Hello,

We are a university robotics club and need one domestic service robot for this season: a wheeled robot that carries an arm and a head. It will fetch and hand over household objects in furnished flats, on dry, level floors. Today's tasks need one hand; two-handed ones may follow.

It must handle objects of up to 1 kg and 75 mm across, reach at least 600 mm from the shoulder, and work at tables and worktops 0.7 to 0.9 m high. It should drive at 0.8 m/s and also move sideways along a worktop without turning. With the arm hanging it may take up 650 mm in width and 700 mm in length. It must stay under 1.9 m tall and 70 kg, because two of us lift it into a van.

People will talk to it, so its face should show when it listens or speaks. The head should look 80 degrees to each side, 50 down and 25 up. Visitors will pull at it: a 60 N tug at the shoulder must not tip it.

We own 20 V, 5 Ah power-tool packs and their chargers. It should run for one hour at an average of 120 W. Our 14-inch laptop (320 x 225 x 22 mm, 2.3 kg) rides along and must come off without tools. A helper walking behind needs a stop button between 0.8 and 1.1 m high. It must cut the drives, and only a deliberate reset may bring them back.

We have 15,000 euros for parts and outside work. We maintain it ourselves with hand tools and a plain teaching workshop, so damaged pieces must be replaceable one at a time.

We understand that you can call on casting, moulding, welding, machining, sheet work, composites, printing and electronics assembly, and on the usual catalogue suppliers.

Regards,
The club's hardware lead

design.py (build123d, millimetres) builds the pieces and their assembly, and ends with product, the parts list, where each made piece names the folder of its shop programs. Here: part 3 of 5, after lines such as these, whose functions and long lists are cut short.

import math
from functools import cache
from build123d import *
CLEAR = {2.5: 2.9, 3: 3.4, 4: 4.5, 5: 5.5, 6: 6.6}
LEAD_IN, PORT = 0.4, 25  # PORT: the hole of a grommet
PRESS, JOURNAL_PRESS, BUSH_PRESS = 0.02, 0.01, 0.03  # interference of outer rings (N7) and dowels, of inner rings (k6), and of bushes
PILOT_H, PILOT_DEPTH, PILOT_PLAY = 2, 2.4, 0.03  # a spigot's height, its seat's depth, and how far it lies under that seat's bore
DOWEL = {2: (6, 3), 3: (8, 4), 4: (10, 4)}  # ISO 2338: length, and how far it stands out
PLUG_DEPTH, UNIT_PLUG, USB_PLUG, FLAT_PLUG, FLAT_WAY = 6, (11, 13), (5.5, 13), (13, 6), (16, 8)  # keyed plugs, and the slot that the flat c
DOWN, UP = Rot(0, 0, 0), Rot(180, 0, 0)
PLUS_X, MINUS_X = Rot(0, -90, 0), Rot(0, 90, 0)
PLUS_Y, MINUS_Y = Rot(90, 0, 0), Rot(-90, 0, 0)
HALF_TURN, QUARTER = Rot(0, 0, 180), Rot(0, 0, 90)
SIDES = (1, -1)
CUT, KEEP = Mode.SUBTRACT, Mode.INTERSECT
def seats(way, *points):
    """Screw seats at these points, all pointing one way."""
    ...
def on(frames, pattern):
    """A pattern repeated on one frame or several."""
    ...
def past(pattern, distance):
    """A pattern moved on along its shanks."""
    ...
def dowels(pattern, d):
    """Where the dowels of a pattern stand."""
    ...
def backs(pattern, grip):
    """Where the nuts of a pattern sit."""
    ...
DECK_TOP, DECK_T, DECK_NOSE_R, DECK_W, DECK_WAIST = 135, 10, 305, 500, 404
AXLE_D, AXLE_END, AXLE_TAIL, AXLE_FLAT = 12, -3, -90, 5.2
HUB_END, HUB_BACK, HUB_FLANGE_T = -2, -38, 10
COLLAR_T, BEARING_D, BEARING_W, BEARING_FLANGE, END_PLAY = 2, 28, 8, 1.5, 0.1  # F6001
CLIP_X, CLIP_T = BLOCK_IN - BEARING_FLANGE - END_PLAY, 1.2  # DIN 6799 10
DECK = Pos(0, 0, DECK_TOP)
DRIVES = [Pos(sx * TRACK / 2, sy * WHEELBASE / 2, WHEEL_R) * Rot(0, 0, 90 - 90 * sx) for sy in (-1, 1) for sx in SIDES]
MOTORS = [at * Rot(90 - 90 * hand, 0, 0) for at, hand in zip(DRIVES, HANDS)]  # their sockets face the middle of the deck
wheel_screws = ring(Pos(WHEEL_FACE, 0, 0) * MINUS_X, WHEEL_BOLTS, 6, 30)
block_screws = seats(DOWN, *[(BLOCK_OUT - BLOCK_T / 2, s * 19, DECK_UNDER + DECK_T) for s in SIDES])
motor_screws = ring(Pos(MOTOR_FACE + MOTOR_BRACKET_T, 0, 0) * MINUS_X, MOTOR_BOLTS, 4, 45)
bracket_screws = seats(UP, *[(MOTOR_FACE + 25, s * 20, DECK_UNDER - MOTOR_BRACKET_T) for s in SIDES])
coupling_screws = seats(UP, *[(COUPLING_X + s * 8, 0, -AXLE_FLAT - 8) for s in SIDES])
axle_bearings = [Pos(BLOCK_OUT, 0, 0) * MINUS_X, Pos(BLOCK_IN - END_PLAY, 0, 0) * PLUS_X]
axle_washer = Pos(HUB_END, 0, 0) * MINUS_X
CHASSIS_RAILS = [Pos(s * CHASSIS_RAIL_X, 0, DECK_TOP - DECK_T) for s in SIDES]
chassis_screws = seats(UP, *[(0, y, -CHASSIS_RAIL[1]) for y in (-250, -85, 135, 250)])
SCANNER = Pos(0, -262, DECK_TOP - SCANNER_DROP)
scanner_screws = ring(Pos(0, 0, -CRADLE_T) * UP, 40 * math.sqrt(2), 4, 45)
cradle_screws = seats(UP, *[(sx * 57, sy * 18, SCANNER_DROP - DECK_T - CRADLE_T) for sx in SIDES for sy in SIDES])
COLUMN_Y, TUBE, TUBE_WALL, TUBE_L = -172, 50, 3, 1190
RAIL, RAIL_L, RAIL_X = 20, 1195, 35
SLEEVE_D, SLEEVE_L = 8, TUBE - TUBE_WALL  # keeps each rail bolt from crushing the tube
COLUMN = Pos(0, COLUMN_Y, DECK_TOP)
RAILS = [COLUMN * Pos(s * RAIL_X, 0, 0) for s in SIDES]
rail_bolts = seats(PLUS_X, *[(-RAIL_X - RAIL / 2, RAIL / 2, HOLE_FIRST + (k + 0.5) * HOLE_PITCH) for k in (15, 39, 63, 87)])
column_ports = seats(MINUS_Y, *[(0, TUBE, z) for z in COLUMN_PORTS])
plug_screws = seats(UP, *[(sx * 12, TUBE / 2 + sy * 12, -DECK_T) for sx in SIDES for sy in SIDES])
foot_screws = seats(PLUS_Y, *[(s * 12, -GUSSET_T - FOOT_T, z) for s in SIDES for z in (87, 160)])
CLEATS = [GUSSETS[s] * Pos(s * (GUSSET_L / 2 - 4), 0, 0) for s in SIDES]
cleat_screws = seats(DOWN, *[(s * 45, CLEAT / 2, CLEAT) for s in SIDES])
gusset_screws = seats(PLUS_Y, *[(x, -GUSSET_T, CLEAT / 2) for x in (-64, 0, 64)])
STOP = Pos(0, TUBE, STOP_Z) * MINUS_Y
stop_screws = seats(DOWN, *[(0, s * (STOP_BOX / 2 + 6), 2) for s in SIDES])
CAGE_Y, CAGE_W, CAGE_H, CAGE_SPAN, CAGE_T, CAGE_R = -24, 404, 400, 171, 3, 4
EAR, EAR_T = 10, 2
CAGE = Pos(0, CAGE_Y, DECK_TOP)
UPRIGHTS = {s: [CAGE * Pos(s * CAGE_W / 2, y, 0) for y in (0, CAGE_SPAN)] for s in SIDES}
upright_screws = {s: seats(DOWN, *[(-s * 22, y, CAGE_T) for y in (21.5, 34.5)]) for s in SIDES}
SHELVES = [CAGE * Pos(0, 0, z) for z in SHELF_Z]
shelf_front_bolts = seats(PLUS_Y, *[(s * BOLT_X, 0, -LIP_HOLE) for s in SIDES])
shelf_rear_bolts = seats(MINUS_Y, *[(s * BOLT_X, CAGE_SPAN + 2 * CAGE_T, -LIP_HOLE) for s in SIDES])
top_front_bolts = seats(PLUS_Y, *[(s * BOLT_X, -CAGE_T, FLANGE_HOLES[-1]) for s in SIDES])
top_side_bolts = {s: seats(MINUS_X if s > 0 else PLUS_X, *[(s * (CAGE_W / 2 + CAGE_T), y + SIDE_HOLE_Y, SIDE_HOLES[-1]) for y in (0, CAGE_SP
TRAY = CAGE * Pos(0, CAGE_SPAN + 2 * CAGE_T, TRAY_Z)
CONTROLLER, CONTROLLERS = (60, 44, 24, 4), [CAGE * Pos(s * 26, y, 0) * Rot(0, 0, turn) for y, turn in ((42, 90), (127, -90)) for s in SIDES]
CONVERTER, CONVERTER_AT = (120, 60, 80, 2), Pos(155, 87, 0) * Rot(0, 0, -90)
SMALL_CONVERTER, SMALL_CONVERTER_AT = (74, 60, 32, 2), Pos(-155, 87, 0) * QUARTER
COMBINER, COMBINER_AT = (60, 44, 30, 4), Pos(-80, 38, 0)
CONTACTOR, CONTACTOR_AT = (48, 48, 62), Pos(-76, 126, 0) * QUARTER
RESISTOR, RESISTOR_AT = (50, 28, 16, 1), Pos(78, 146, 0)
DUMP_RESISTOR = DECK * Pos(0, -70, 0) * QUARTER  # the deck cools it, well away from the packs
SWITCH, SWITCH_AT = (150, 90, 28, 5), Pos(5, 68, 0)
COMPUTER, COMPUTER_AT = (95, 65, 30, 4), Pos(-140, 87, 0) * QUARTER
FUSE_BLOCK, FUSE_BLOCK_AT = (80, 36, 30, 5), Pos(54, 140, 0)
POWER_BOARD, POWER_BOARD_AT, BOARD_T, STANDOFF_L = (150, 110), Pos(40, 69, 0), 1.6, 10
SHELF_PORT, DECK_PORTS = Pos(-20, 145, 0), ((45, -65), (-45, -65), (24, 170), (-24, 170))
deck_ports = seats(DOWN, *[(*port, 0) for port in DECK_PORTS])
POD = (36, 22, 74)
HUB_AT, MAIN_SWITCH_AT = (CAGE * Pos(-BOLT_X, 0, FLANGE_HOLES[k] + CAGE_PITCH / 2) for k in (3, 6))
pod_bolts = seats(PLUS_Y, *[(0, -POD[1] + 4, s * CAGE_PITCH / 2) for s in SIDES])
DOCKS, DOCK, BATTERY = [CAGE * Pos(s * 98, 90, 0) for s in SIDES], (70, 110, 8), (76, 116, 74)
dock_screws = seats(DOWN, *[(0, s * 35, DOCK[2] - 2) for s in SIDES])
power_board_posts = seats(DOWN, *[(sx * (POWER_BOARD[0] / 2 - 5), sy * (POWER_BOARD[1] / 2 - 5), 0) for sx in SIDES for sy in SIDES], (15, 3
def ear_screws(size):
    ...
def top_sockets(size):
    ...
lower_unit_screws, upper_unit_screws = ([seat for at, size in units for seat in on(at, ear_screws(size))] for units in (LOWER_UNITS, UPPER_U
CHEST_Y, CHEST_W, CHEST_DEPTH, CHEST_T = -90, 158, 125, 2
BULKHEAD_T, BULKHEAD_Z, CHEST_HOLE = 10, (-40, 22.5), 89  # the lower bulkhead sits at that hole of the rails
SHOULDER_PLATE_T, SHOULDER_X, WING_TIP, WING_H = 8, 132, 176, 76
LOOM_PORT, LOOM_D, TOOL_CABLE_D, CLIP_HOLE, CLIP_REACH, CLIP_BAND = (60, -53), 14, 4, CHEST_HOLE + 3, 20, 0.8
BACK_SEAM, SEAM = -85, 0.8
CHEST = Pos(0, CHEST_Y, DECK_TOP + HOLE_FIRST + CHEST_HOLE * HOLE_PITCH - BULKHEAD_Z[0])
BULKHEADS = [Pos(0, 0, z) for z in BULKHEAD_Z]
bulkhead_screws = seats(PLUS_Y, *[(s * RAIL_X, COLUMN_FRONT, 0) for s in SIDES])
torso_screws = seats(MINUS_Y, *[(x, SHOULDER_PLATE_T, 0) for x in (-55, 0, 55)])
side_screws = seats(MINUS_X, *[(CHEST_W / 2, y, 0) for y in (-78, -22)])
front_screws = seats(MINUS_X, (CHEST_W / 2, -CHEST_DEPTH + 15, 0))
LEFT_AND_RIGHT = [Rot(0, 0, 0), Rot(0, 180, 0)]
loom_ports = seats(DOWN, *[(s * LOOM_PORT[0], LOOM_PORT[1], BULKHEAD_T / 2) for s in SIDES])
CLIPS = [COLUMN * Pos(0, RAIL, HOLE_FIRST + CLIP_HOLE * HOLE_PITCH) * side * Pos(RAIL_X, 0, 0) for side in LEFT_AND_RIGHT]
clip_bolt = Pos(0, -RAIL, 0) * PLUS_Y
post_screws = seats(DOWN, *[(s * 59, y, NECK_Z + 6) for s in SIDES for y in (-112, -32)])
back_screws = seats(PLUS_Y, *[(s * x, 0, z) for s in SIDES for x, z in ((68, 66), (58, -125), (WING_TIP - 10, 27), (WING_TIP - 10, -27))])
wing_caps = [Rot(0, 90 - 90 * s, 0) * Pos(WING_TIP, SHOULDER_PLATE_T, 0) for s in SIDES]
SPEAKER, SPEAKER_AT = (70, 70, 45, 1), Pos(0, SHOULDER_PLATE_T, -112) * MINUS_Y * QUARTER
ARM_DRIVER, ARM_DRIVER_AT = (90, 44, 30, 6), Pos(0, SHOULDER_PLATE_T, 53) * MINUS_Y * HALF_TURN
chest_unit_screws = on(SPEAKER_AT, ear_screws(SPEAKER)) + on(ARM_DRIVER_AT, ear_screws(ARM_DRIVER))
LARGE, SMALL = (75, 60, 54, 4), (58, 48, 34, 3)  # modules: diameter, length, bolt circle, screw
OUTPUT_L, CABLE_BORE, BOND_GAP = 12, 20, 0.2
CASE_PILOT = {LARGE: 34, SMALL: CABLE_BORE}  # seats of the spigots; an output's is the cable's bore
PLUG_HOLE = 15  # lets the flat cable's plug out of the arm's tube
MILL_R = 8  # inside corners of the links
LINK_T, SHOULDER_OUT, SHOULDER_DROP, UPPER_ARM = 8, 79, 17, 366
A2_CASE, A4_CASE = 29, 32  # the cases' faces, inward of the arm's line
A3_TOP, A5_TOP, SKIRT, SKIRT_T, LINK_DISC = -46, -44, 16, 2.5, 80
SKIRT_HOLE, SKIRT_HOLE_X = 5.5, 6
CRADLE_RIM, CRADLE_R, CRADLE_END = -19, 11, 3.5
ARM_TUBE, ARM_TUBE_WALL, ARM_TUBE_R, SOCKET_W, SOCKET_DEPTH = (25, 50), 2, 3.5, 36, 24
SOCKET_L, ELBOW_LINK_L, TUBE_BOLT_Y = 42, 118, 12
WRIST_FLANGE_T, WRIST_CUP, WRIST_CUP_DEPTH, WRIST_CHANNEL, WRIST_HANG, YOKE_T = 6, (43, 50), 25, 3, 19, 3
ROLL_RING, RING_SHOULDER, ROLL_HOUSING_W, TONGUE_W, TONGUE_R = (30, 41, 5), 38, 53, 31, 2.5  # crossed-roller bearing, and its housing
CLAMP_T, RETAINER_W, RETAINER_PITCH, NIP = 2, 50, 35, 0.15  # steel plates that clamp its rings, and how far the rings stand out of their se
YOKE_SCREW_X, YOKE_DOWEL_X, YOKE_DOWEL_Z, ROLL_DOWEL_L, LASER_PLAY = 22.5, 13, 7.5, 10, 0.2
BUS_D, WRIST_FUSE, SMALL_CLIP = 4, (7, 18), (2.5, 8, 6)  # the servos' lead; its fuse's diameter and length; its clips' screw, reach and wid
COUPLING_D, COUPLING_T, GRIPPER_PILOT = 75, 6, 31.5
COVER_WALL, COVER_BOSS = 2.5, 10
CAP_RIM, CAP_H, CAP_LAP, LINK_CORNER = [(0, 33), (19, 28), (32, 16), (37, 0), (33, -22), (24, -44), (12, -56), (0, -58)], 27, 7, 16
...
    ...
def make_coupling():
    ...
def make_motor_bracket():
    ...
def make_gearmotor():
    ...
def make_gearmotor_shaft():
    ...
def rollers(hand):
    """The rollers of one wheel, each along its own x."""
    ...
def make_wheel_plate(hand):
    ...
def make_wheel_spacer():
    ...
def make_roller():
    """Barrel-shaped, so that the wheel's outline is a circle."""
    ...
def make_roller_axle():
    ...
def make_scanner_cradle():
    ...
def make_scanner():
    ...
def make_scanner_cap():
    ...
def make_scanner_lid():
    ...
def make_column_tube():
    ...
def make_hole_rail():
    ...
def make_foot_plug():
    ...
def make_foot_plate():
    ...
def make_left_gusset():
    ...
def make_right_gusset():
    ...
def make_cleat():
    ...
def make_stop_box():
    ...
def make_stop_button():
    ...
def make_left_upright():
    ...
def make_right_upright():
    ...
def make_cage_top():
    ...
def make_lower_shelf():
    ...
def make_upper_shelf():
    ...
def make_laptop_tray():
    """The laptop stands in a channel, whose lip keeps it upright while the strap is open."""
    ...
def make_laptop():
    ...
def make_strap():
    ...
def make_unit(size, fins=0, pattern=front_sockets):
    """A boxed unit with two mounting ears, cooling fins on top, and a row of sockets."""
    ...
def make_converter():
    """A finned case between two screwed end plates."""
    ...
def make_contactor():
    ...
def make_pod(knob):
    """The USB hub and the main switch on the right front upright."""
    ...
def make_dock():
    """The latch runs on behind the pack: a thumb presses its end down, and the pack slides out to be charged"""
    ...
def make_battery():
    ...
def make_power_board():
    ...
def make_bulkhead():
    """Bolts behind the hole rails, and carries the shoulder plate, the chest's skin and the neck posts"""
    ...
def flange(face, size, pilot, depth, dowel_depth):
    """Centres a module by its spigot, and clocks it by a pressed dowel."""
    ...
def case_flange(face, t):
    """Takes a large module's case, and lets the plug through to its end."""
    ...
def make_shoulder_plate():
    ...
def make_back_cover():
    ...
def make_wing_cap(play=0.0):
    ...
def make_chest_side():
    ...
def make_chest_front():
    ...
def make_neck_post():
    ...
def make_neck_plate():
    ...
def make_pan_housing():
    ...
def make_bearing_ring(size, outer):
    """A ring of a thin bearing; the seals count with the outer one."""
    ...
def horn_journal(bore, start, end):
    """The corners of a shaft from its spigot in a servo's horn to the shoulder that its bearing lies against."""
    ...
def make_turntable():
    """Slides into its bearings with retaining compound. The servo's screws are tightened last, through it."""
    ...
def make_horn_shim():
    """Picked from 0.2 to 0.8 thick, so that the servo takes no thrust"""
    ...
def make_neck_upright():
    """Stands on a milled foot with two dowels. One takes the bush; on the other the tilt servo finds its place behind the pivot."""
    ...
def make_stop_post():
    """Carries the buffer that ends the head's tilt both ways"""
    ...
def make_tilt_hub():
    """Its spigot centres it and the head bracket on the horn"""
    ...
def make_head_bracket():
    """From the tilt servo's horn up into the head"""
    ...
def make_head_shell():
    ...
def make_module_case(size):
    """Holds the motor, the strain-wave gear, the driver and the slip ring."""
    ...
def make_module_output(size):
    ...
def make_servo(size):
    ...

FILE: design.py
@cache
def make_horn():
    with BuildPart() as p:
        turned("z", [(HORN_T, 0), (HORN_T, HORN_D), (0.3, HORN_D), (0.3, 24.8), (-1.9, 24.8), (-1.9, 10), (-4, 10), (-4, 16), (-7, 16), (-7, 0)])
        drill(horn_holes, 2.5, 5.4)
        pilot_seat(Pos(0, 0, HORN_T), HORN_PILOT)
        dowel_slot(horn_dowel, 2)
    return p.part


# ---------------------------------------------------------------- Arm links


@cache
def make_shoulder_link():
    """A disc on the first module's output, and one across it for the second module."""
    back, inner = -LARGE[1], A2_CASE + LINK_T - SHOULDER_OUT
    with BuildPart() as p:
        rod("y", back - LINK_T, back, LINK_DISC)
        prism("y", back - LINK_T, back, outline([(inner, -49), (inner, -40, MILL_R), (0, -40), (0, 0), (-20, 34.6), (inner, 23), (inner, 0), (inner - 1, 0), (inner - 1, -49)]))
        rod("x", inner - LINK_T, inner, 78, (back - LINK_T / 2, -SHOULDER_DROP))
        counterbore(a1_output_screws, 4, 4, 4)
        counterbore(on(ARM_IN_SHOULDER, a2_case_screws), 4, 4, 4)
        flange(A1 * output_face(LARGE), LARGE, CABLE_BORE, LINK_T, LINK_T)
        case_flange(ARM_IN_SHOULDER * A2, LINK_T)
        drill(on(SHOULDER_COVER, shoulder_cover_screws), 3, LINK_T, 6)
    return p.part


def link_window(outer, top, module):
    """The mouth and the depth of the way through a link's skirt to the next module's socket"""
    wall = -outer - module[0] / 2
    return Pos(0, 0, top) * UP * side_socket(module) * Pos(0, 0, wall), wall + 2


def elbow_piece(face, top, module, output_screws, case_screws, cap):
    """A link that takes one module's output on its disc, cradles that module, and holds the next one under it."""
    outer, radius, seat, low, disc = face - DISC_T, module[0] / 2 + SKIRT_T, module[0] + 0.4, top - SKIRT, LINK_DISC / 2
    with BuildSketch() as plan:
        Circle(radius)
        add(outline([(outer, -disc, LINK_CORNER), (outer + 18, -disc), (0, -radius), (0, radius), (outer + 18, disc), (outer, disc, LINK_CORNER)]))
        if radius < disc:
            fillet([v for v in plan.vertices() if abs(v.X) < 0.01], 20)
    with BuildSketch() as side:
        Circle(disc)
        add(outline(both([(disc, 0), (radius, top), (radius, low)] if radius < disc else [(disc, 0), (disc, low)])))
    prism("z", low, disc, plan.sketch)
    prism("x", outer, radius, side.sketch, KEEP)
    prism("y", -disc, disc, outline([(face, disc), (face, CRADLE_RIM, CRADLE_R), (radius, top + CRADLE_END), (radius, disc)]), CUT)
    rod("x", face, radius, LARGE[0] + 4, mode=CUT)
    turned("z", [(top, 0), (top, seat), (low + LEAD_IN, seat), (low, seat + 2 * LEAD_IN), (low, 0)], CUT)
    counterbore(output_screws, 4, 4, 6)
    counterbore(case_screws, module[3], 4, 25)
    flange(Pos(face, 0, 0) * PLUS_X * UP, LARGE, CABLE_BORE, DISC_T, DISC_T)
    flange(Pos(0, 0, top) * UP, module, CASE_PILOT[module], PILOT_DEPTH, LINK_T)
    mouth, depth = link_window(outer, top, module)
    slot(mouth, *FLAT_WAY, depth)
    drill(on(cap, cap_screws), 3, DISC_T, 6)


@cache
def make_upper_link():
    with BuildPart() as p:
        elbow_piece(A2_CASE - LARGE[1], A3_TOP, LARGE, a2_output_screws, a3_case_screws, UPPER_CAP)
    return p.part


@cache
def make_forearm_link():
    with BuildPart() as p:
        elbow_piece(A4_CASE - LARGE[1], A5_TOP, SMALL, a4_output_screws, a5_case_screws, ELBOW_CAP)
        drill(seats(PLUS_Y, *[(s * SKIRT_HOLE_X, -LINK_DISC / 2, A5_TOP - SKIRT / 2) for s in SIDES]), SKIRT_HOLE, LINK_DISC / 2)
    return p.part


def tube_outline(more=0.0):
    return panel(-ARM_TUBE[0] / 2 - more, ARM_TUBE[0] / 2 + more, -ARM_TUBE[1] / 2 - more, ARM_TUBE[1] / 2 + more, ARM_TUBE_R + more)


@cache
def make_arm_socket():
    """Narrows from the third module's output to the upper arm's tube."""
    radius, half = LARGE[0] / 2, SOCKET_W / 2
    with BuildPart() as p:
        rod("z", -SOCKET_L, 0, LARGE[0])
        prism("y", -radius, radius, outline([(radius + 1, 0), (radius + 1, -LINK_T), (half, -LINK_T), (half, -SOCKET_L), (-half, -SOCKET_L), (-radius - 1, -LINK_T), (-radius - 1, 0)]), KEEP)
        prism("x", -radius, radius, outline(both([(radius + 1, 0), (radius + 1, -LINK_T), (29, -SOCKET_L)])), KEEP)
        pocket(-SOCKET_L, SOCKET_DEPTH - SOCKET_L, tube_outline(BOND_GAP))
        flange(DOWN, LARGE, CABLE_BORE, SOCKET_L - SOCKET_DEPTH, LINK_T)
        counterbore(a3_output_screws, 4, 4, SOCKET_L)
        drill(socket_bolts, CLEAR[5], half)
        drill(socket_bolts, 5, radius, half)
        drill(on(SOCKET_COVER, socket_cover_screws), 3, half, 4)
    return p.part


@cache
def make_arm_tube():
    with BuildPart() as p:
        prism("z", -ARM_TUBE_L, 0, tube_outline())
        prism("z", -ARM_TUBE_L, 0, tube_outline(-ARM_TUBE_WALL), CUT)
        drill(on(ARM_TUBE_AT.inverse(), on(SOCKET, socket_bolts) + on(ELBOW, elbow_bolts)), CLEAR[5], SOCKET_W)
        rod("x", 0, ARM_TUBE[0] / 2, PLUG_HOLE, (0, SOCKET_DEPTH / 2 - ARM_TUBE_L), CUT)
    return p.part


ELBOW_FACE = [(SOCKET_W / 2, ELBOW_LINK_L), (SOCKET_W / 2, 98, MILL_R), (A4_CASE + LINK_T, 66), (A4_CASE + LINK_T, -40)]  # the link's inner face, from the front


@cache
def make_elbow_link():
    """Cranks inward from the tube to the side of the elbow module, and leaves the forearm room to fold."""
    half, top = SOCKET_W / 2, ELBOW_LINK_L
    with BuildSketch() as side:
        Circle(39)
        add(outline(both([(16, 0), (16, 80, 12), (29, 92, 6), (29, top)])))
        fillet([v for v in side.vertices() if 20 < v.Y < 39], 20)
    with BuildPart() as p:
        prism("y", -40, 40, outline([*ELBOW_FACE, (A4_CASE, -40), (A4_CASE, 56, 14), (-half, 94, 8), (-half, top)]))
        prism("x", -half, A4_CASE + LINK_T, side.sketch, KEEP)
        pocket(top, top - SOCKET_DEPTH, tube_outline(BOND_GAP))
        counterbore(a4_case_screws, 4, 4, 4)
        case_flange(A4, LINK_T)
        drill(elbow_bolts, CLEAR[5], half)
        drill(elbow_bolts, 5, half, half)
        rod("x", 0, A4_CASE, PLUG_HOLE, (0, top - SOCKET_DEPTH / 2), CUT)
        drill(elbow_cover_screws, 3, LINK_T, 6)
    return p.part


WRIST_POCKET = (BEND_W + 0.1, BEND_H + 0.1, 5.05)  # and its corners


@cache
def make_wrist_housing():
    """A cup on the forearm module's output that holds the wrist's bending servo. The leads lie in a channel over its tail and down its flanks"""
    (wide, deep), (width, height, corner), rim = WRIST_CUP, WRIST_POCKET, BEND_TAIL - WRIST_CUP_DEPTH
    with BuildPart() as p:
        rod("z", WRIST_FLOOR, WRIST_TOP, SMALL[0])
        prism("z", rim, WRIST_FLOOR, panel(-wide / 2, wide / 2, -deep / 2, deep / 2, 10))
        pocket(rim, BEND_TAIL, panel(-width / 2, width / 2, -height / 2, height / 2, corner))
        prism("z", rim, WRIST_FLOOR, panel(-wide / 2, wide / 2, -FLAT_WAY[0] / 2, FLAT_WAY[0] / 2), CUT)
        counterbore(a5_output_screws, 3, 2.8, WRIST_TOP - rim)
        flange(Pos(0, 0, WRIST_TOP), SMALL, CABLE_BORE, WRIST_TOP - BEND_TAIL, WRIST_FLANGE_T)
        drill(wrist_side_screws, CLEAR[2.5], 4)
        drill(on(WRIST_COVER, wrist_cover_screws), 2.5, 5, 4)
        drill([FUSE_CLIP * small_clip_screw], 2.5, 5, 2 * CLIP_BAND)
    return p.part


def wrist_cheek(side, corners):
    """One of the two plates between which the roll housing hangs."""
    with BuildSketch() as cheek:
        Circle(15)
        add(outline(both(corners)))
    prism("y", side * YOKE_GAP / 2, side * (YOKE_GAP / 2 + YOKE_T), cheek.sketch)
    drill(on(A7, yoke_screws), CLEAR[3], YOKE_T)


ROLL_FACE = A7.position.Z
CHEEK_FOOT = ROLL_FACE - RETAINER_Z - CLAMP_T


@cache
def make_horn_cheek():
    """A spigot centres it on the horn, and dowels pass the torque from the horn and on to the roll housing"""
    with BuildPart() as p:
        wrist_cheek(-1, [(15, 0), (15, -20, 20), (ROLL_HOUSING_W / 2, ROLL_FACE, 10), (ROLL_HOUSING_W / 2, CHEEK_FOOT, 2)])
        turned("y", [*spigot(-YOKE_GAP / 2, PILOT_H - YOKE_GAP / 2, HORN_PILOT), (-YOKE_GAP / 2, 0)])
        drill(a6_horn_screws, CLEAR[2.5], YOKE_T)
        drill([A6 * horn_dowel], 2 - PRESS, YOKE_T, -SHIM_T)
        dowel_pair(on(A7, yoke_dowels[2:]), 3)
    return p.part


@cache
def make_bush_cheek():
    """The roll servo's tail passes its window. It slides on its dowels until the pivot is in, and is tightened then"""
    half, tongue, notch = SERVO_W / 2 + 0.4, TONGUE_W / 2 + TONGUE_R + 0.5, (3 + LASER_PLAY) / 2
    inner, outer, sill = YOKE_GAP / 2, YOKE_GAP / 2 + YOKE_T, ROLL_FACE - JOURNAL_END - 0.4
    with BuildPart() as p:
        wrist_cheek(1, [(15, 0), (ROLL_HOUSING_W / 2, 4 - WRIST_HANG, 8), (ROLL_HOUSING_W / 2, CHEEK_FOOT, 2)])
        prism("y", inner, outer, outline(both([(half, 0.4 - WRIST_HANG, 4), (half, ROLL_FACE + 1.6), (tongue, ROLL_FACE - 0.4), (tongue, sill)])), CUT)
        for s in SIDES:
            prism("y", inner, outer, hull((s * YOKE_DOWEL_X, ROLL_FACE, notch), (s * YOKE_DOWEL_X, ROLL_FACE - YOKE_DOWEL_Z - 0.5, notch)), CUT)
        rod("y", inner, outer, BUSH_D, mode=CUT)
    return p.part


@cache
def make_roll_housing():
    """Holds the bearing that takes the hand's weight and tilting moment; its tongue takes the roll servo's torque"""
    half, end, seat = ROLL_HOUSING_W / 2, YOKE_GAP / 2, ROLL_RING[1] - PRESS
    with BuildPart() as p:
        prism("z", 0, ROLL_HOUSING_T, panel(-half, half, -end, end))
        prism("z", 0, JOURNAL_END, outline(both([(half, 0), (half, end), (TONGUE_W / 2, end, TONGUE_R), (TONGUE_W / 2, SERVO_TAIL, 3)])))
        pilot_seat(Pos(0, 0, ROLL_HOUSING_T), seat, ROLL_HOUSING_T - RING_Z)
        rod("z", 0, ROLL_HOUSING_T, RING_SHOULDER, mode=CUT)
        counterbore(retainer_screws, 2.5, ROLL_HOUSING_T, ROLL_HOUSING_T)
        drill(roll_servo_screws, FLOAT_HOLE, JOURNAL_END)
        tap(yoke_screws, 3, 8, YOKE_T)
        drill(yoke_dowels, 3 - PRESS, 6)
    return p.part


@cache
def make_ring_retainer():
    """Clamps the outer ring against the housing's shoulder"""
    half = RETAINER_W / 2
    with BuildPart() as p:
        prism("z", RETAINER_Z, RETAINER_Z + CLAMP_T, panel(-half, half, -half, half, 6))
        rod("z", RETAINER_Z, RETAINER_Z + CLAMP_T, RING_SHOULDER, mode=CUT)
        drill(retainer_screws, 2.5, COUPLING_Z)
    return p.part


@cache
def make_clamp_washer():
    """The horn's screws draw it against the inner ring, and that against the coupling's shoulder"""
    with BuildPart() as p:
        add(make_sleeve(HORN_PILOT + LASER_PLAY, SHIM_D, JOURNAL_END, RING_Z))
        drill(a7_horn_screws, CLEAR[2.5], COUPLING_Z)
        drill([horn_dowel], 2 + PILOT_PLAY, CLAMP_T)
    return p.part


@cache
def make_tool_coupling():
    face = COUPLING_Z + COUPLING_T
    with BuildPart() as p:
        turned("z", [*horn_journal(ROLL_RING[0], RING_Z + NIP, RETAINER_Z), (COUPLING_Z, SHIM_D), (COUPLING_Z, COUPLING_D - 2), (COUPLING_Z + 1, COUPLING_D), (face, COUPLING_D), *spigot(face, face + PILOT_H, GRIPPER_PILOT)[::-1]])
        counterbore(a7_horn_screws, 2.5, COUPLING_Z, 8)
        drill([horn_dowel], 2 - PRESS, ROLL_DOWEL_L - 1)
        drill([GRIPPER_IN_TOOL * gripper_dowel], 3 - PRESS, COUPLING_T)
        drill(on(GRIPPER_IN_TOOL, gripper_screws), 5, COUPLING_T, 4)
    return p.part


# ---------------------------------------------------------------- Arm covers


def cover(rim, height, screws, grip):
    """A domed shell with a boss and a sunk screw at each seat."""
    add(dome(rim, height))
    hollow(dome(rim, height, COVER_WALL), screws, COVER_BOSS)
    counterbore(screws, 3, grip + 1, height)


def cable_eye(at):
    """A lug that the gripper's cable snaps into and slides in, along the lug's z."""
    with BuildPart() as lug:
        prism("z", -4, 4, hull((0, 0, 5.5), (0, -9, 5)))
        rod("z", -4, 4, 6, mode=CUT)
        prism("z", -4, 4, panel(-1.6, 1.6, 0, 6), CUT)
    add(at * lug.part)


SHOULDER_EYE = Pos(-27, 22, 39) * Rot(90, 0, 0) * Rot(0, 0, 35)
ELBOW_EYE = Pos(A4_CASE + LINK_T + 9, -22, 58) * Rot(0, 0, 205)


@cache
def make_shoulder_cover():
    with BuildPart() as p:
        cover([(0, 44), (22, 39), (35, 22), (38, 0), (37, -26), (27, -47), (0, -54)], 40, shoulder_cover_screws, 6)
        cable_eye(SHOULDER_EYE)
        prism("x", -40, -26, panel(-SHOULDER_DROP - FLAT_WAY[0] / 2, FLAT_WAY[0] / 2 - SHOULDER_DROP, -2, FLAT_WAY[1] + 1, 2), CUT)  # notch for the lead to the second module
    return p.part


@cache
def make_joint_cap():
    with BuildPart() as p:
        with Locations((0, 0, -CAP_LAP)):
            add(dome(CAP_RIM, CAP_H))
        hollow(Pos(0, 0, -CAP_LAP) * dome(CAP_RIM, CAP_H, COVER_WALL), cap_screws, COVER_BOSS)
        prism("y", -70, 50, outline(both([(40, -40), (40, 0, LINK_CORNER)])), CUT)  # it laps round the link's corners
        counterbore(cap_screws, 3, 7, CAP_H)
    return p.part


@cache
def make_socket_cover():
    with BuildPart() as p:
        cover([(0, 15.5), (20, 15), (29, 8), (27, -6), (17, -14), (0, -15.5)], 18, socket_cover_screws, 4)
    return p.part


def elbow_cover_body(wall=0.0):
    """Rows from the top down: height, the middle and the depth across the arm, half the width."""
    rows = ((116, 15, 8, 10), (109, 16, 13, 20), (96, 20, 14, 21), (80, 30, 14, 16), (62, 38, 13, 16), (42, 38, 14, 19), (22, 38, 16, 32), (0, 38, 17, 39), (-18, 38, 16, 34), (-31, 38, 13, 22), (-38, 38, 8, 9))
    sections = [Pos(x, 0, z + (wall if k == len(rows) - 1 else -wall if k == 0 else 0)) * Wire([Edge.make_ellipse(depth - wall, half - wall)]) for k, (z, x, depth, half) in enumerate(rows)]
    return Solid.make_loft(sections)


@cache
def make_elbow_cover():
    with BuildPart() as p:
        add(elbow_cover_body())
        hollow(elbow_cover_body(COVER_WALL), elbow_cover_screws, COVER_BOSS)
        cable_eye(ELBOW_EYE)
        prism("y", -50, 50, outline([*ELBOW_FACE, (-20, -40), (-20, ELBOW_LINK_L)]), CUT)
        counterbore(elbow_cover_screws, 3, 7, 20)
    return p.part


@cache
def make_wrist_cover():
    with BuildPart() as p:
        add(dome([(0, 13), (10, 13), (17, 10), (19, 4), (19, -4), (16, -10), (9, -13), (0, -13)], 9, rows=((0, 1), (0.5, 0.98), (0.85, 0.93), (1, 0.87))))
        prism("x", -FLAT_PLUG[0] / 2, FLAT_PLUG[0] / 2, outline([(-9, 0), (-9, 6, 3), (11, 6, 3), (15, 0)]), CUT)  # room for the flat cable
        counterbore(wrist_cover_screws, 2.5, 4, 9)
    return p.part


# ---------------------------------------------------------------- Gripper


def bar(a, b, ra, rb):
    return hull((a.X, a.Y, ra), (b.X, b.Y, rb))


def link_plates(sketch):
    for s in SIDES:
        prism("y", s * LINK_PLATE[0], s * LINK_PLATE[1], sketch)


def pin_holes(d, *points):
    drill(pin_seats(*points), d, 40, -20)

@cache
def make_gripper_casing():
    length, width, height = GRIPPER_BASE
    with BuildPart() as p:
        rod("z", 0, 4, COUPLING_D)
        prism("y", -width / 2, width / 2, panel(-length / 2, length / 2, 2, height, 4))
        prism("y", -PALM_T / 2, PALM_T / 2, outline(both([(47.5, height - 1), (47.5, 36, 5), (38, 54, 10), (24, 63, 8), (0, 63)])))
        prism("y", 2 - width / 2, width / 2 - 2, panel(3 - length / 2, length / 2 - 3, 6, height - 2), CUT)
        prism("y", -5, 5, outline(both([(45, height - 3), (45, 35), (35, 52), (20, 52), (20, height - 3)])), CUT)
        rod("x", 1 - length / 2, length / 2 - 1, 5.06, (0, WORM_Z), CUT)
        with Locations(Rot(0, 0, 0), HALF_TURN):
            pin_holes(6.06, CRANK_PIVOT)
            pin_holes(4, INNER_PIVOT)
        drill(gripper_screws, CLEAR[5], 4)
        pilot_seat(UP, GRIPPER_PILOT)
        dowel_slot(gripper_dowel, 3)
        drill([gripper_socket], 7, 2)
        with Locations(Rot(0, 0, 0), HALF_TURN):  # the screws of its two halves, and the seam between them
            screw_heads(seats(PLUS_Y, *[(x, -width / 2, height - 8) for x in (-48, -16, 16, 48)], *[(s * 22, -PALM_T / 2, 56) for s in SIDES]), 3)
            with Locations((length / 2, 0, 0)):
                Box(1, SEAM, 2 * height, mode=CUT)
    return p.part


@cache
def make_gripper_motor():
    """With its own planetary head."""
    with BuildPart() as p:
        rod("x", -25, 44, 17, (GRIPPER_MOTOR_Y, WORM_Z))
        prism("x", 30, 44, panel(GRIPPER_MOTOR_Y - 4, GRIPPER_MOTOR_Y + 4, 6, WORM_Z))
        rod("x", 30, 44, 3.06, (GRIPPER_MOTOR_Y, WORM_Z), CUT)
    return p.part


@cache
def make_gripper_pinion():
    with BuildPart() as p:
        rod("x", 30.03, 46, 3, (GRIPPER_MOTOR_Y, WORM_Z))
        rod("x", 46, 50, 9.6, (GRIPPER_MOTOR_Y, WORM_Z))
    return p.part


@cache
def make_worm_shaft():
    end = GRIPPER_BASE[0] / 2 - 1.03
    with BuildPart() as p:
        rod("x", -end, end, 5, (0, WORM_Z))
        rod("x", 46, 50, 19.2, (0, WORM_Z))
        for s in SIDES:
            rod("x", s * CRANK_PIVOT.X - 9, s * CRANK_PIVOT.X + 9, 11, (0, WORM_Z))
    return p.part


@cache
def make_worm_sector():
    reach = CRANK_PIVOT.Y - WORM_Z - 5.6
    with BuildPart() as p:
        rod("y", -4, 4, 2 * reach, (CRANK_PIVOT.X, CRANK_PIVOT.Y))
        prism("y", -4, 4, outline([(CRANK_PIVOT.X + u, CRANK_PIVOT.Y + v) for u, v in ((0, 0), (-20, -14), (-20, -25), (4, -25))]), KEEP)
        rod("y", -4.9, 4.9, 10, (CRANK_PIVOT.X, CRANK_PIVOT.Y))
        rod("y", -LINK_PLATE[1], LINK_PLATE[1], 6, (CRANK_PIVOT.X, CRANK_PIVOT.Y))
    return p.part


@cache
def make_finger_crank():
    with BuildPart() as p:
        prism("y", *LINK_PLATE, bar(CRANK_PIVOT, CRANK_END, 7.5, 6))
        pin_holes(6, CRANK_PIVOT)
        pin_holes(4, CRANK_END)
    return p.part


@cache
def make_outer_link():
    fork = OUTER_TIP + (CRANK_END - OUTER_TIP).normalized() * 2
    with BuildPart() as p:
        prism("y", -LINK_PLATE[0], LINK_PLATE[0], bar(CRANK_END, OUTER_TIP, 6, 6))
        rod("y", -5.1, 5.1, 30, (fork.X, fork.Y), CUT)
        pin_holes(4, CRANK_END, OUTER_TIP)
    return p.part


@cache
def make_inner_link():
    post = INNER_PIVOT + FINGER_LINK * 0.75
    with BuildPart() as p:
        link_plates(bar(INNER_PIVOT, INNER_TIP, 7, 5))
        rod("y", -LINK_PLATE[0], LINK_PLATE[0], 8, (post.X, post.Y))
        pin_holes(4.06, INNER_PIVOT)
        pin_holes(4, INNER_TIP)
    return p.part


@cache
def make_fingertip():
    pad = OPENING / 2 + 4
    with BuildPart() as p:
        prism("y", -5, 5, bar(INNER_TIP, OUTER_TIP, 5, 5.5))
        rod("y", 0.1 - LINK_PLATE[0], LINK_PLATE[0] - 0.1, 10, (INNER_TIP.X, INNER_TIP.Y))
        prism("y", -5, 5, outline([(pad, INNER_TIP.Y), (OUTER_TIP.X, OUTER_TIP.Y), (pad + 9, 97), (pad, 97)]))
        prism("y", -8, 8, outline([(pad, 96), (pad + 9, 96), (pad + 9, GRIPPER_L - 7), (pad + 4, GRIPPER_L - 1), (pad, GRIPPER_L - 1)]))
        pin_holes(4.06, INNER_TIP, OUTER_TIP)
        screw_heads(seats(MINUS_X, *[(pad + 9, 0, z) for z in (103, 114)]), 3)
    return p.part


@cache
def make_finger_pad():
    with BuildPart() as p:
        prism("x", OPENING / 2, OPENING / 2 + 4, panel(-PAD_W / 2, PAD_W / 2, 96, GRIPPER_L, 3))
    return p.part


@cache
def make_finger_pin():
    with BuildPart() as p:
        rod("z", -LINK_PLATE[1] - 0.5, LINK_PLATE[1] + 0.5, 4)
    return p.part


if __name__ == "__main__":
    assembly = Compound(children=[
        DECK * make_deck(),  # Deck-1
        *[at * make_grommet(19, DECK_T) for at in on(DECK, deck_ports)],  # Deck grommet
        *[at * make_chassis_rail() for at in CHASSIS_RAILS],  # Chassis rail
        *[at * make_cap_screw(6, 30) for at in on(CHASSIS_RAILS, chassis_screws)],  # Chassis screw
        *[at * make_bearing_block() for at in DRIVES],  # Bearing block
        *[at * make_button_screw(6, 25) for at in on(DRIVES, block_screws)],  # Block screw
        *[at * make_axle_bearing_outer() for at in on(DRIVES, axle_bearings)],  # Axle bearing outer ring
        *[at * make_sleeve(AXLE_D, 17.1, BEARING_FLANGE - BEARING_W, BEARING_FLANGE) for at in on(DRIVES, axle_bearings)],  # Axle bearing inner ring
        *[at * make_axle() for at in DRIVES],  # Axle
        *[at * make_axle_clip() for at in on(DRIVES, [Pos(CLIP_X, 0, 0) * PLUS_X])],  # Axle clip
        *[at * make_key() for at in DRIVES],  # Key
        *[at * make_sleeve(AXLE_D + 0.1, 18, 0, COLLAR_T) for at in on(DRIVES, [Pos(HUB_BACK, 0, 0) * PLUS_X])],  # Axle shim
        *[at * make_hub() for at in DRIVES],  # Hub
        *[at * make_sleeve(5.5, 18, 0, 2) for at in on(DRIVES, [axle_washer])],  # Axle washer
        *[at * make_cap_screw(5, 12) for at in on(DRIVES, past([axle_washer], -2))],  # Axle screw, thread lock
        *[at * make_coupling() for at in DRIVES],  # Coupling
        *[at * make_set_screw() for at in on(DRIVES, coupling_screws)],  # Coupling screw, thread lock
        *[at * make_motor_bracket() for at in DRIVES],  # Motor bracket
        *[at * make_cap_screw(5, 14) for at in on(DRIVES, bracket_screws)],  # Bracket screw
        *[at * make_gearmotor() for at in MOTORS],  # Gearmotor
        *[at * make_gearmotor_shaft() for at in DRIVES],  # Gearmotor shaft
        *[at * make_cap_screw(4, 12) for at in on(DRIVES, motor_screws)],  # Motor screw, thread lock
        *[at * make_wheel_plate(1) for at in on(DRIVES[::3], [DOWN, HALF_TURN])],  # Left-hand wheel plate
        *[at * make_wheel_spacer() for at in DRIVES[::3]],  # Left-hand wheel spacer
        *[at * make_roller_axle() for at in on(DRIVES[::3], rollers(1))],  # Left-hand roller axle
        *[at * make_roller() for at in on(DRIVES[::3], rollers(1))],  # Left-hand roller
        *[at * make_wheel_plate(-1) for at in on(DRIVES[1:3], [DOWN, HALF_TURN])],  # Right-hand wheel plate
        *[at * make_wheel_spacer() for at in DRIVES[1:3]],  # Right-hand wheel spacer
        *[at * make_roller_axle() for at in on(DRIVES[1:3], rollers(-1))],  # Right-hand roller axle
        *[at * make_roller() for at in on(DRIVES[1:3], rollers(-1))],  # Right-hand roller
        *[at * make_cap_screw(5, 55) for at in on(DRIVES, wheel_screws)],  # Wheel screw, thread lock
        SCANNER * make_scanner_cradle(),  # Scanner cradle-1
        *[at * make_cap_screw(4, 12) for at in on(SCANNER, cradle_screws)],  # Cradle screw
        SCANNER * make_scanner(),  # Laser scanner-1
        SCANNER * make_scanner_cap(),  # Scanner cap-1
        SCANNER * make_scanner_lid(),  # Scanner lid-1
        *[at * make_button_screw(3, 8) for at in on(SCANNER, scanner_screws)],  # Scanner screw
        COLUMN * make_column_tube(),  # Column tube-1
        *[at * make_hole_rail() for at in RAILS],  # Hole rail
        *[at * make_cap_screw(5, 100) for at in on(COLUMN, rail_bolts)],  # Rail bolt
        *[at * make_sleeve(5.3, SLEEVE_D, -SLEEVE_L, 0) for at in on(COLUMN, past(rail_bolts, RAIL))],  # Rail sleeve
        *[at * make_grommet(19, TUBE_WALL) for at in on(COLUMN, column_ports)],  # Column grommet
        *[at * make_lock_nut() for at in on(COLUMN, backs(rail_bolts, TUBE + 2 * RAIL))],  # Rail nut
        COLUMN * make_foot_plug(),  # Foot plug-1
        *[at * make_cap_screw(6, 25) for at in on(COLUMN, plug_screws)],  # Plug screw
        COLUMN * make_foot_plate(),  # Foot plate-1
        *[at * make_button_screw(6, 25) for at in on(COLUMN, foot_screws)],  # Foot screw
        COLUMN * make_left_gusset(),  # Left gusset-1
        COLUMN * make_right_gusset(),  # Right gusset-1
        *[at * make_cleat() for at in on(COLUMN, CLEATS)],  # Cleat
        *[at * make_cap_screw(5, 25) for at in on(on(COLUMN, CLEATS), cleat_screws)],  # Cleat screw
        *[at * make_button_screw(4, 12) for at in on(on(COLUMN, CLEATS), gusset_screws)],  # Gusset screw
        COLUMN * STOP * make_stop_box(),  # Emergency stop box-1
        COLUMN * STOP * make_stop_button(),  # Emergency stop button-1
        *[at * make_button_screw(3, 6) for at in on(COLUMN * STOP, stop_screws)],  # Stop screw
        *[at * make_left_upright() for at in UPRIGHTS[1]],  # Left upright
        *[at * make_right_upright() for at in UPRIGHTS[-1]],  # Right upright
        *[at * make_cap_screw(5, 12) for at in on(UPRIGHTS[1], upright_screws[1]) + on(UPRIGHTS[-1], upright_screws[-1])],  # Upright screw
        SHELVES[0] * make_lower_shelf(),  # Lower shelf-1
        SHELVES[1] * make_upper_shelf(),  # Upper shelf-1
        *[at * make_grommet(19, CAGE_T) for at in on(SHELVES, [SHELF_PORT])],  # Shelf grommet
        *[at * make_clinch_nut(4) for at in backs(on(SHELVES[0], lower_unit_screws) + on(SHELVES[1], upper_unit_screws), EAR_T + CAGE_T)],  # Unit nut
        *[at * make_button_screw(5, 10) for at in on(SHELVES, shelf_front_bolts)],  # Shelf front bolt
        *[at * make_clinch_nut(5) for at in on(SHELVES, backs(shelf_front_bolts, 2 * CAGE_T))],  # Shelf front nut
        *[at * make_button_screw(5, 12) for at in on(SHELVES, shelf_rear_bolts)],  # Shelf rear bolt
        *[at * make_clinch_nut(5) for at in on(SHELVES, backs(shelf_rear_bolts, 3 * CAGE_T))],  # Shelf rear nut
        CAGE * make_cage_top(),  # Cage top-1
        *[at * make_button_screw(5, 10) for at in on(CAGE, top_front_bolts + top_side_bolts[1] + top_side_bolts[-1])],  # Top bolt
        *[at * make_clinch_nut(5) for at in on(CAGE, backs(top_front_bolts + top_side_bolts[1] + top_side_bolts[-1], 2 * CAGE_T))],  # Top nut
        TRAY * make_laptop_tray(),  # Laptop tray-1
        TRAY * make_laptop(),  # Laptop-1
        TRAY * make_strap(),  # Laptop strap-1
        *[at * make_dock() for at in DOCKS],  # Battery dock
        *[at * make_battery() for at in DOCKS],  # Battery
        *[at * make_button_screw(4, 12) for at in on(DOCKS, dock_screws)],  # Dock screw
        *[at * make_unit(CONTROLLER, 0, top_sockets) for at in CONTROLLERS],  # Motor controller
        *[at * make_button_screw(4, 8) for at in on(CONTROLLERS, ear_screws(CONTROLLER))],  # Controller screw
        DUMP_RESISTOR * make_unit(RESISTOR, 0, top_sockets),  # Dump resistor-1
        *[at * make_button_screw(4, 8) for at in on(DUMP_RESISTOR, ear_screws(RESISTOR))],  # Dump resistor screw
        SHELVES[0] * CONVERTER_AT * make_converter(),  # Arm converter-1
        SHELVES[1] * CONVERTER_AT * make_converter(),  # Servo converter-1
        SHELVES[0] * SMALL_CONVERTER_AT * make_unit(SMALL_CONVERTER, 6),  # Logic converter-1
        SHELVES[0] * CONTACTOR_AT * make_contactor(),  # Contactor-1
        SHELVES[0] * COMBINER_AT * make_unit(COMBINER, 0, top_sockets),  # Battery combiner-1
        SHELVES[0] * RESISTOR_AT * make_unit(RESISTOR, 0, top_sockets),  # Brake resistor-1
        *[at * make_button_screw(4, 8) for at in on(SHELVES[0], lower_unit_screws)],  # Lower unit screw
        SHELVES[1] * SWITCH_AT * make_unit(SWITCH),  # Ethernet switch-1
        SHELVES[1] * COMPUTER_AT * make_unit(COMPUTER),  # Single-board computer-1
        SHELVES[1] * FUSE_BLOCK_AT * make_unit(FUSE_BLOCK, 0, top_sockets),  # Fuse block-1
        *[at * make_button_screw(4, 8) for at in on(SHELVES[1], upper_unit_screws)],  # Upper unit screw
        SHELVES[0] * POWER_BOARD_AT * Pos(0, 0, STANDOFF_L - CAGE_T) * make_power_board(),  # Power board-1
        *[at * make_sleeve(3, 4.2, 0, STANDOFF_L) for at in on(SHELVES[0] * POWER_BOARD_AT, past(power_board_posts, CAGE_T))],  # Power board standoff
        *[at * make_button_screw(3, 6) for at in on(SHELVES[0] * POWER_BOARD_AT, past(power_board_posts, CAGE_T - STANDOFF_L - BOARD_T))],  # Power board screw
        HUB_AT * make_pod(False),  # USB hub-1
        MAIN_SWITCH_AT * make_pod(True),  # Main switch-1
        *[at * make_button_screw(5, 30) for at in on([HUB_AT, MAIN_SWITCH_AT], pod_bolts)],  # Pod bolt
        *[at * make_lock_nut() for at in on([HUB_AT, MAIN_SWITCH_AT], backs(pod_bolts, POD[1] - 4 + CAGE_T))],  # Pod nut
        *[at * make_bulkhead() for at in on(CHEST, BULKHEADS)],  # Bulkhead
        *[at * make_cap_screw(5, 30) for at in on(on(CHEST, BULKHEADS), bulkhead_screws)],  # Bulkhead screw
        *[at * make_grommet(19, BULKHEAD_T) for at in on(CHEST * BULKHEADS[1], loom_ports) + on(CHEST * BULKHEADS[0], loom_ports[:1])],  # Bulkhead grommet
        CLIPS[0] * make_cable_clip(LOOM_D),  # Loom clip-1
        CLIPS[1] * make_cable_clip(TOOL_CABLE_D),  # Cable clip-1
        *[at * make_button_screw(5, 30) for at in on(CLIPS, [clip_bolt])],  # Clip bolt
        *[at * make_lock_nut() for at in on(CLIPS, backs([clip_bolt], RAIL + 2 * CLIP_BAND))],  # Clip nut
        CHEST * make_shoulder_plate(),  # Shoulder plate-1
        *[at * make_cap_screw(5, 20) for at in on(on(CHEST, BULKHEADS), torso_screws)],  # Torso screw
        *[at * make_chest_side() for at in [CHEST, CHEST * Pos(CHEST_T - CHEST_W, 0, 0)]],  # Chest side
        *[at * make_button_screw(4, 10) for at in on(on(on(CHEST, BULKHEADS), LEFT_AND_RIGHT), side_screws)],  # Side screw
        CHEST * make_chest_front(),  # Chest front-1
        *[at * make_button_screw(4, 10) for at in on(on(on(CHEST, BULKHEADS), LEFT_AND_RIGHT), front_screws)],  # Front screw
        CHEST * make_back_cover(),  # Back cover-1
        *[at * make_wing_cap() for at in on(CHEST, wing_caps)],  # Wing cap
        *[at * make_sleeve(4, 5, -6, 0) for at in on(CHEST, past(back_screws, SHOULDER_PLATE_T))],  # Back insert
        *[at * make_button_screw(4, 16) for at in on(CHEST, back_screws)],  # Back screw
        CHEST * SPEAKER_AT * make_unit(SPEAKER, 8),  # Loudspeaker-1
        CHEST * ARM_DRIVER_AT * make_unit(ARM_DRIVER),  # Arm controller-1
        *[at * make_button_screw(4, 8) for at in on(CHEST, chest_unit_screws)],  # Chest unit screw
        *[at * make_dowel(LARGE[3]) for at in dowels(on(LARGE_FACES, [dowel_seat(LARGE)]), LARGE[3])],  # Module dowel
        *[at * make_dowel(SMALL[3]) for at in dowels(on(SMALL_FACES, [dowel_seat(SMALL)]), SMALL[3])],  # Forearm dowel
        SHOULDER_SEAT * A1 * make_module_case(LARGE),  # Spread module-1
        SHOULDER * A1 * make_module_output(LARGE),  # Spread output-1
        *[at * make_cap_screw(4, 16) for at in on(SHOULDER_SEAT, a1_case_screws)],  # Spread case screw, thread lock
        SHOULDER * make_shoulder_link(),  # Shoulder link-1
        *[at * make_cap_screw(4, 12) for at in on(SHOULDER, a1_output_screws)],  # Spread output screw, thread lock
        SHOULDER * SHOULDER_COVER * make_shoulder_cover(),  # Shoulder cover-1
        *[at * make_cap_screw(3, 12) for at in on(SHOULDER * SHOULDER_COVER, shoulder_cover_screws)],  # Shoulder cover screw
        ARM * A2 * make_module_case(LARGE),  # Swing module-1
        ARM * A2 * make_module_output(LARGE),  # Swing output-1
        *[at * make_cap_screw(4, 12) for at in on(ARM, a2_case_screws)],  # Swing case screw, thread lock
        ARM * make_upper_link(),  # Upper link-1
        *[at * make_cap_screw(4, 12) for at in on(ARM, a2_output_screws)],  # Swing output screw, thread lock
        *[at * make_joint_cap() for at in [ARM * UPPER_CAP, ELBOW * ELBOW_CAP]],  # Joint cap
        *[at * make_cap_screw(3, 12) for at in on([ARM * UPPER_CAP, ELBOW * ELBOW_CAP], cap_screws)],  # Cap screw
        ARM * A3 * make_module_case(LARGE),  # Arm roll module-1
        ARM * A3 * make_module_output(LARGE),  # Arm roll output-1
        *[at * make_cap_screw(4, 12) for at in on(ARM, a3_case_screws)],  # Arm roll case screw, thread lock
        SOCKET * make_arm_socket(),  # Arm socket-1
        *[at * make_cap_screw(4, 12) for at in on(SOCKET, a3_output_screws)],  # Arm roll output screw, thread lock
        SOCKET * SOCKET_COVER * make_socket_cover(),  # Socket cover-1
        *[at * make_cap_screw(3, 8) for at in on(SOCKET * SOCKET_COVER, socket_cover_screws)],  # Socket cover screw
        ARM_TUBE_AT * make_arm_tube(),  # Arm tube-1
        *[at * make_button_screw(5, 35) for at in on(SOCKET, socket_bolts)],  # Socket bolt
        ELBOW * make_elbow_link(),  # Elbow link-1
        *[at * make_button_screw(5, 35) for at in on(ELBOW, elbow_bolts)],  # Elbow bolt
        ELBOW * make_elbow_cover(),  # Elbow cover-1
        *[at * make_cap_screw(3, 12) for at in on(ELBOW, elbow_cover_screws)],  # Elbow cover screw
        ELBOW * A4 * make_module_case(LARGE),  # Elbow module-1
        ELBOW * A4 * make_module_output(LARGE),  # Elbow output-1
        *[at * make_cap_screw(4, 12) for at in on(ELBOW, a4_case_screws)],  # Elbow case screw, thread lock
        ELBOW * make_forearm_link(),  # Forearm link-1
        *[at * make_cap_screw(4, 12) for at in on(ELBOW, a4_output_screws)],  # Elbow output screw, thread lock
        ELBOW * A5 * make_module_case(SMALL),  # Forearm roll module-1
        WRIST * A5_OUTPUT * make_module_output(SMALL),  # Forearm roll output-1
        *[at * make_cap_screw(3, 8) for at in on(ELBOW, a5_case_screws)],  # Forearm roll case screw, thread lock
        WRIST * make_wrist_housing(),  # Wrist housing-1
        *[at * make_cap_screw(3, 8) for at in on(WRIST, a5_output_screws)],  # Forearm roll output screw, thread lock
        WRIST * A6 * make_servo(BEND_SERVO),  # Wrist bend servo-1
        WRIST * A6 * make_horn(),  # Wrist bend horn-1
        *[at * make_button_screw(2.5, 8) for at in on(WRIST, wrist_side_screws)],  # Wrist side screw, thread lock
        WRIST * WRIST_COVER * make_wrist_cover(),  # Wrist cover-1
        *[at * make_button_screw(2.5, 8) for at in on(WRIST * WRIST_COVER, wrist_cover_screws)],  # Wrist cover screw
        WRIST * make_horn_cheek(),  # Horn cheek-1
        WRIST * make_bush_cheek(),  # Bush cheek-1
        *[at * make_dowel(3) for at in dowels(on(WRIST * A7, yoke_dowels), 3)],  # Yoke dowel
        *[at * make_button_screw(2.5, 8) for at in on(WRIST, a6_horn_screws)],  # Yoke horn screw, thread lock
        WRIST * Pos(0, YOKE_GAP / 2, 0) * PLUS_Y * make_bush(4),  # Wrist bush-1
        WRIST * Pos(0, BEND_H / 2 + 8, 0) * MINUS_Y * make_shoulder_screw(8),  # Wrist pivot, thread lock-1
        WRIST * A7 * make_servo(SERVO),  # Wrist roll servo-1
        TOOL * make_horn(),  # Wrist roll horn-1
        WRIST * A7 * make_roll_housing(),  # Roll housing-1
        *[at * make_button_screw(3, 10) for at in on(WRIST * A7, yoke_screws)],  # Yoke side screw, thread lock
        *[at * make_button_screw(2.5, 10) for at in on(WRIST * A7, roll_servo_screws)],  # Roll servo screw, thread lock
        WRIST * FUSE_AT * make_line_fuse(),  # Wrist fuse-1
        WRIST * FUSE_CLIP * make_cable_clip(WRIST_FUSE[0], *SMALL_CLIP),  # Fuse clip-1
        WRIST * LEAD_CLIP * make_cable_clip(BUS_D, *SMALL_CLIP),  # Wrist lead clip-1
        *[at * make_button_screw(2.5, 5) for at in on(on(WRIST, [FUSE_CLIP, LEAD_CLIP]), [small_clip_screw])],  # Wrist clip screw, thread lock
        TOOL * Pos(0, 0, RING_Z) * make_bearing_ring(ROLL_RING, True),  # Roll bearing outer ring-1
        TOOL * Pos(0, 0, RING_Z) * make_bearing_ring(ROLL_RING, False),  # Roll bearing inner ring-1
        WRIST * A7 * make_ring_retainer(),  # Ring retainer-1
        *[at * make_cap_screw(2.5, 10) for at in on(WRIST * A7, retainer_screws)],  # Retainer screw, thread lock
        TOOL * make_clamp_washer(),  # Clamp washer-1
        TOOL * make_tool_coupling(),  # Tool coupling-1
        *[at * make_dowel(2, ROLL_DOWEL_L) for at in on(TOOL, past([horn_dowel], ROLL_DOWEL_L - DOWEL[2][1]))],  # Roll dowel
        *[at * make_cap_screw(2.5, 16) for at in on(TOOL, a7_horn_screws)],  # Coupling horn screw, thread lock
        *[at * make_dowel(3) for at in dowels([GRIPPER * gripper_dowel], 3)],  # Gripper dowel
        GRIPPER * make_gripper_casing(),  # Gripper casing-1
        *[at * make_cap_screw(5, 10) for at in on(GRIPPER, gripper_screws)],  # Gripper screw, thread lock
        GRIPPER * make_gripper_motor(),  # Gripper motor-1
        GRIPPER * make_gripper_pinion(),  # Gripper pinion-1
        GRIPPER * make_worm_shaft(),  # Worm shaft-1
        *[at * make_worm_sector() for at in FINGERS],  # Worm sector
        *[at * make_finger_crank() for at in on(FINGERS, [DOWN, Pos(0, -sum(LINK_PLATE), 0)])],  # Finger crank
        *[at * make_outer_link() for at in FINGERS],  # Outer finger link
        *[at * make_inner_link() for at in FINGERS],  # Inner finger link
        *[at * make_fingertip() for at in FINGERS],  # Fingertip
        *[at * make_finger_pad() for at in FINGERS],  # Finger pad
        *[at * make_finger_pin() for at in on(FINGERS, pin_seats(CRANK_END, OUTER_TIP))],  # Crank pin
        *[at * make_finger_pin() for at in on(FINGERS, pin_seats(INNER_TIP))],  # Knuckle pin
        *[at * make_finger_pin() for at in on(FINGERS, pin_seats(INNER_PIVOT))],  # Palm pin
        *[at * make_neck_post() for at in on(CHEST, past(post_screws, NECK_PLATE_T))],  # Neck post
        *[at * make_cap_screw(5, 60) for at in on(CHEST, post_screws)],  # Post screw
        NECK * make_neck_plate(),  # Neck plate-1

        NECK * make_servo(SERVO),  # Pan servo-1
        PAN * make_horn(),  # Pan horn-1
        *[at * make_button_screw(2.5, 12) for at in on(NECK, pan_servo_screws)],  # Pan servo screw, thread lock
        NECK * make_pan_housing(),  # Pan housing-1
        *[at * make_cap_screw(3, 12) for at in on(NECK, housing_screws)],  # Housing screw
        *[at * make_bearing_ring(PAN_BEARING, True) for at in [NECK * Pos(0, 0, HOUSING_TOP - k * PAN_BEARING[2]) for k in (2, 1)]],  # Pan bearing outer ring
        *[at * make_bearing_ring(PAN_BEARING, False) for at in [NECK * Pos(0, 0, HOUSING_TOP - k * PAN_BEARING[2]) for k in (2, 1)]],  # Pan bearing inner ring
        *[at * make_horn_shim() for at in [PAN, TOOL]],  # Horn shim
        *[at * make_dowel(2) for at in dowels(on([PAN, WRIST * A6, TILT * TILT_HORN], [horn_dowel]), 2)],  # Horn dowel
        PAN * make_turntable(),  # Turntable-1
        *[at * make_cap_screw(2.5, 20) for at in on(PAN, table_screws)],  # Turntable screw, thread lock
        *[at * make_neck_upright() for at in on(PAN, NECK_UPRIGHTS)],  # Neck upright
        *[at * make_dowel(3) for at in dowels(on(on(PAN, NECK_UPRIGHTS), neck_dowels), 3)],  # Neck dowel
        *[at * make_cap_screw(4, 16) for at in on(on(PAN, NECK_UPRIGHTS), neck_screws)],  # Neck screw
        PAN * TILT_SERVO * make_servo(SERVO),  # Tilt servo-1
        TILT * TILT_HORN * make_horn(),  # Tilt horn-1
        *[at * make_cap_screw(2.5, 16) for at in on(PAN, tilt_servo_screws)],  # Tilt servo screw, thread lock
        PAN * Pos(NECK_GAP / 2, 0, TILT_Z) * PLUS_X * make_bush(8),  # Tilt bush-1
        TILT * Pos(HUB_FACE - PIVOT_SEAT + PIVOT_L, 0, 0) * MINUS_X * make_shoulder_screw(PIVOT_L),  # Tilt pivot, thread lock-1
        TILT * make_tilt_hub(),  # Tilt hub-1
        *[at * make_cap_screw(2.5, 25) for at in on(TILT, tilt_horn_screws)],  # Tilt horn screw, thread lock
        TILT * make_head_bracket(),  # Head bracket-1
        PAN * TILT_STOP * make_stop_post(),  # Stop post-1
        PAN * TILT_STOP * Pos(POST_END, 0, 0) * MINUS_X * make_sleeve(STOP_POST, BUFFER_D, 0, BUFFER_L),  # Tilt buffer-1
        PAN * TILT_STOP * stop_post_screw * make_button_screw(6, 20),  # Stop post screw, thread lock-1
        FACE * make_head_shell(),  # Head shell-1
        *[at * make_sleeve(4, 5, -6, 0) for at in on(FACE, past(head_screws, HEAD_BRACKET_T) + past(face_screws, FACE_T))],  # Head insert
        FACE * HEAD_PORT * make_grommet(LOOM_D, 10),  # Head grommet-1
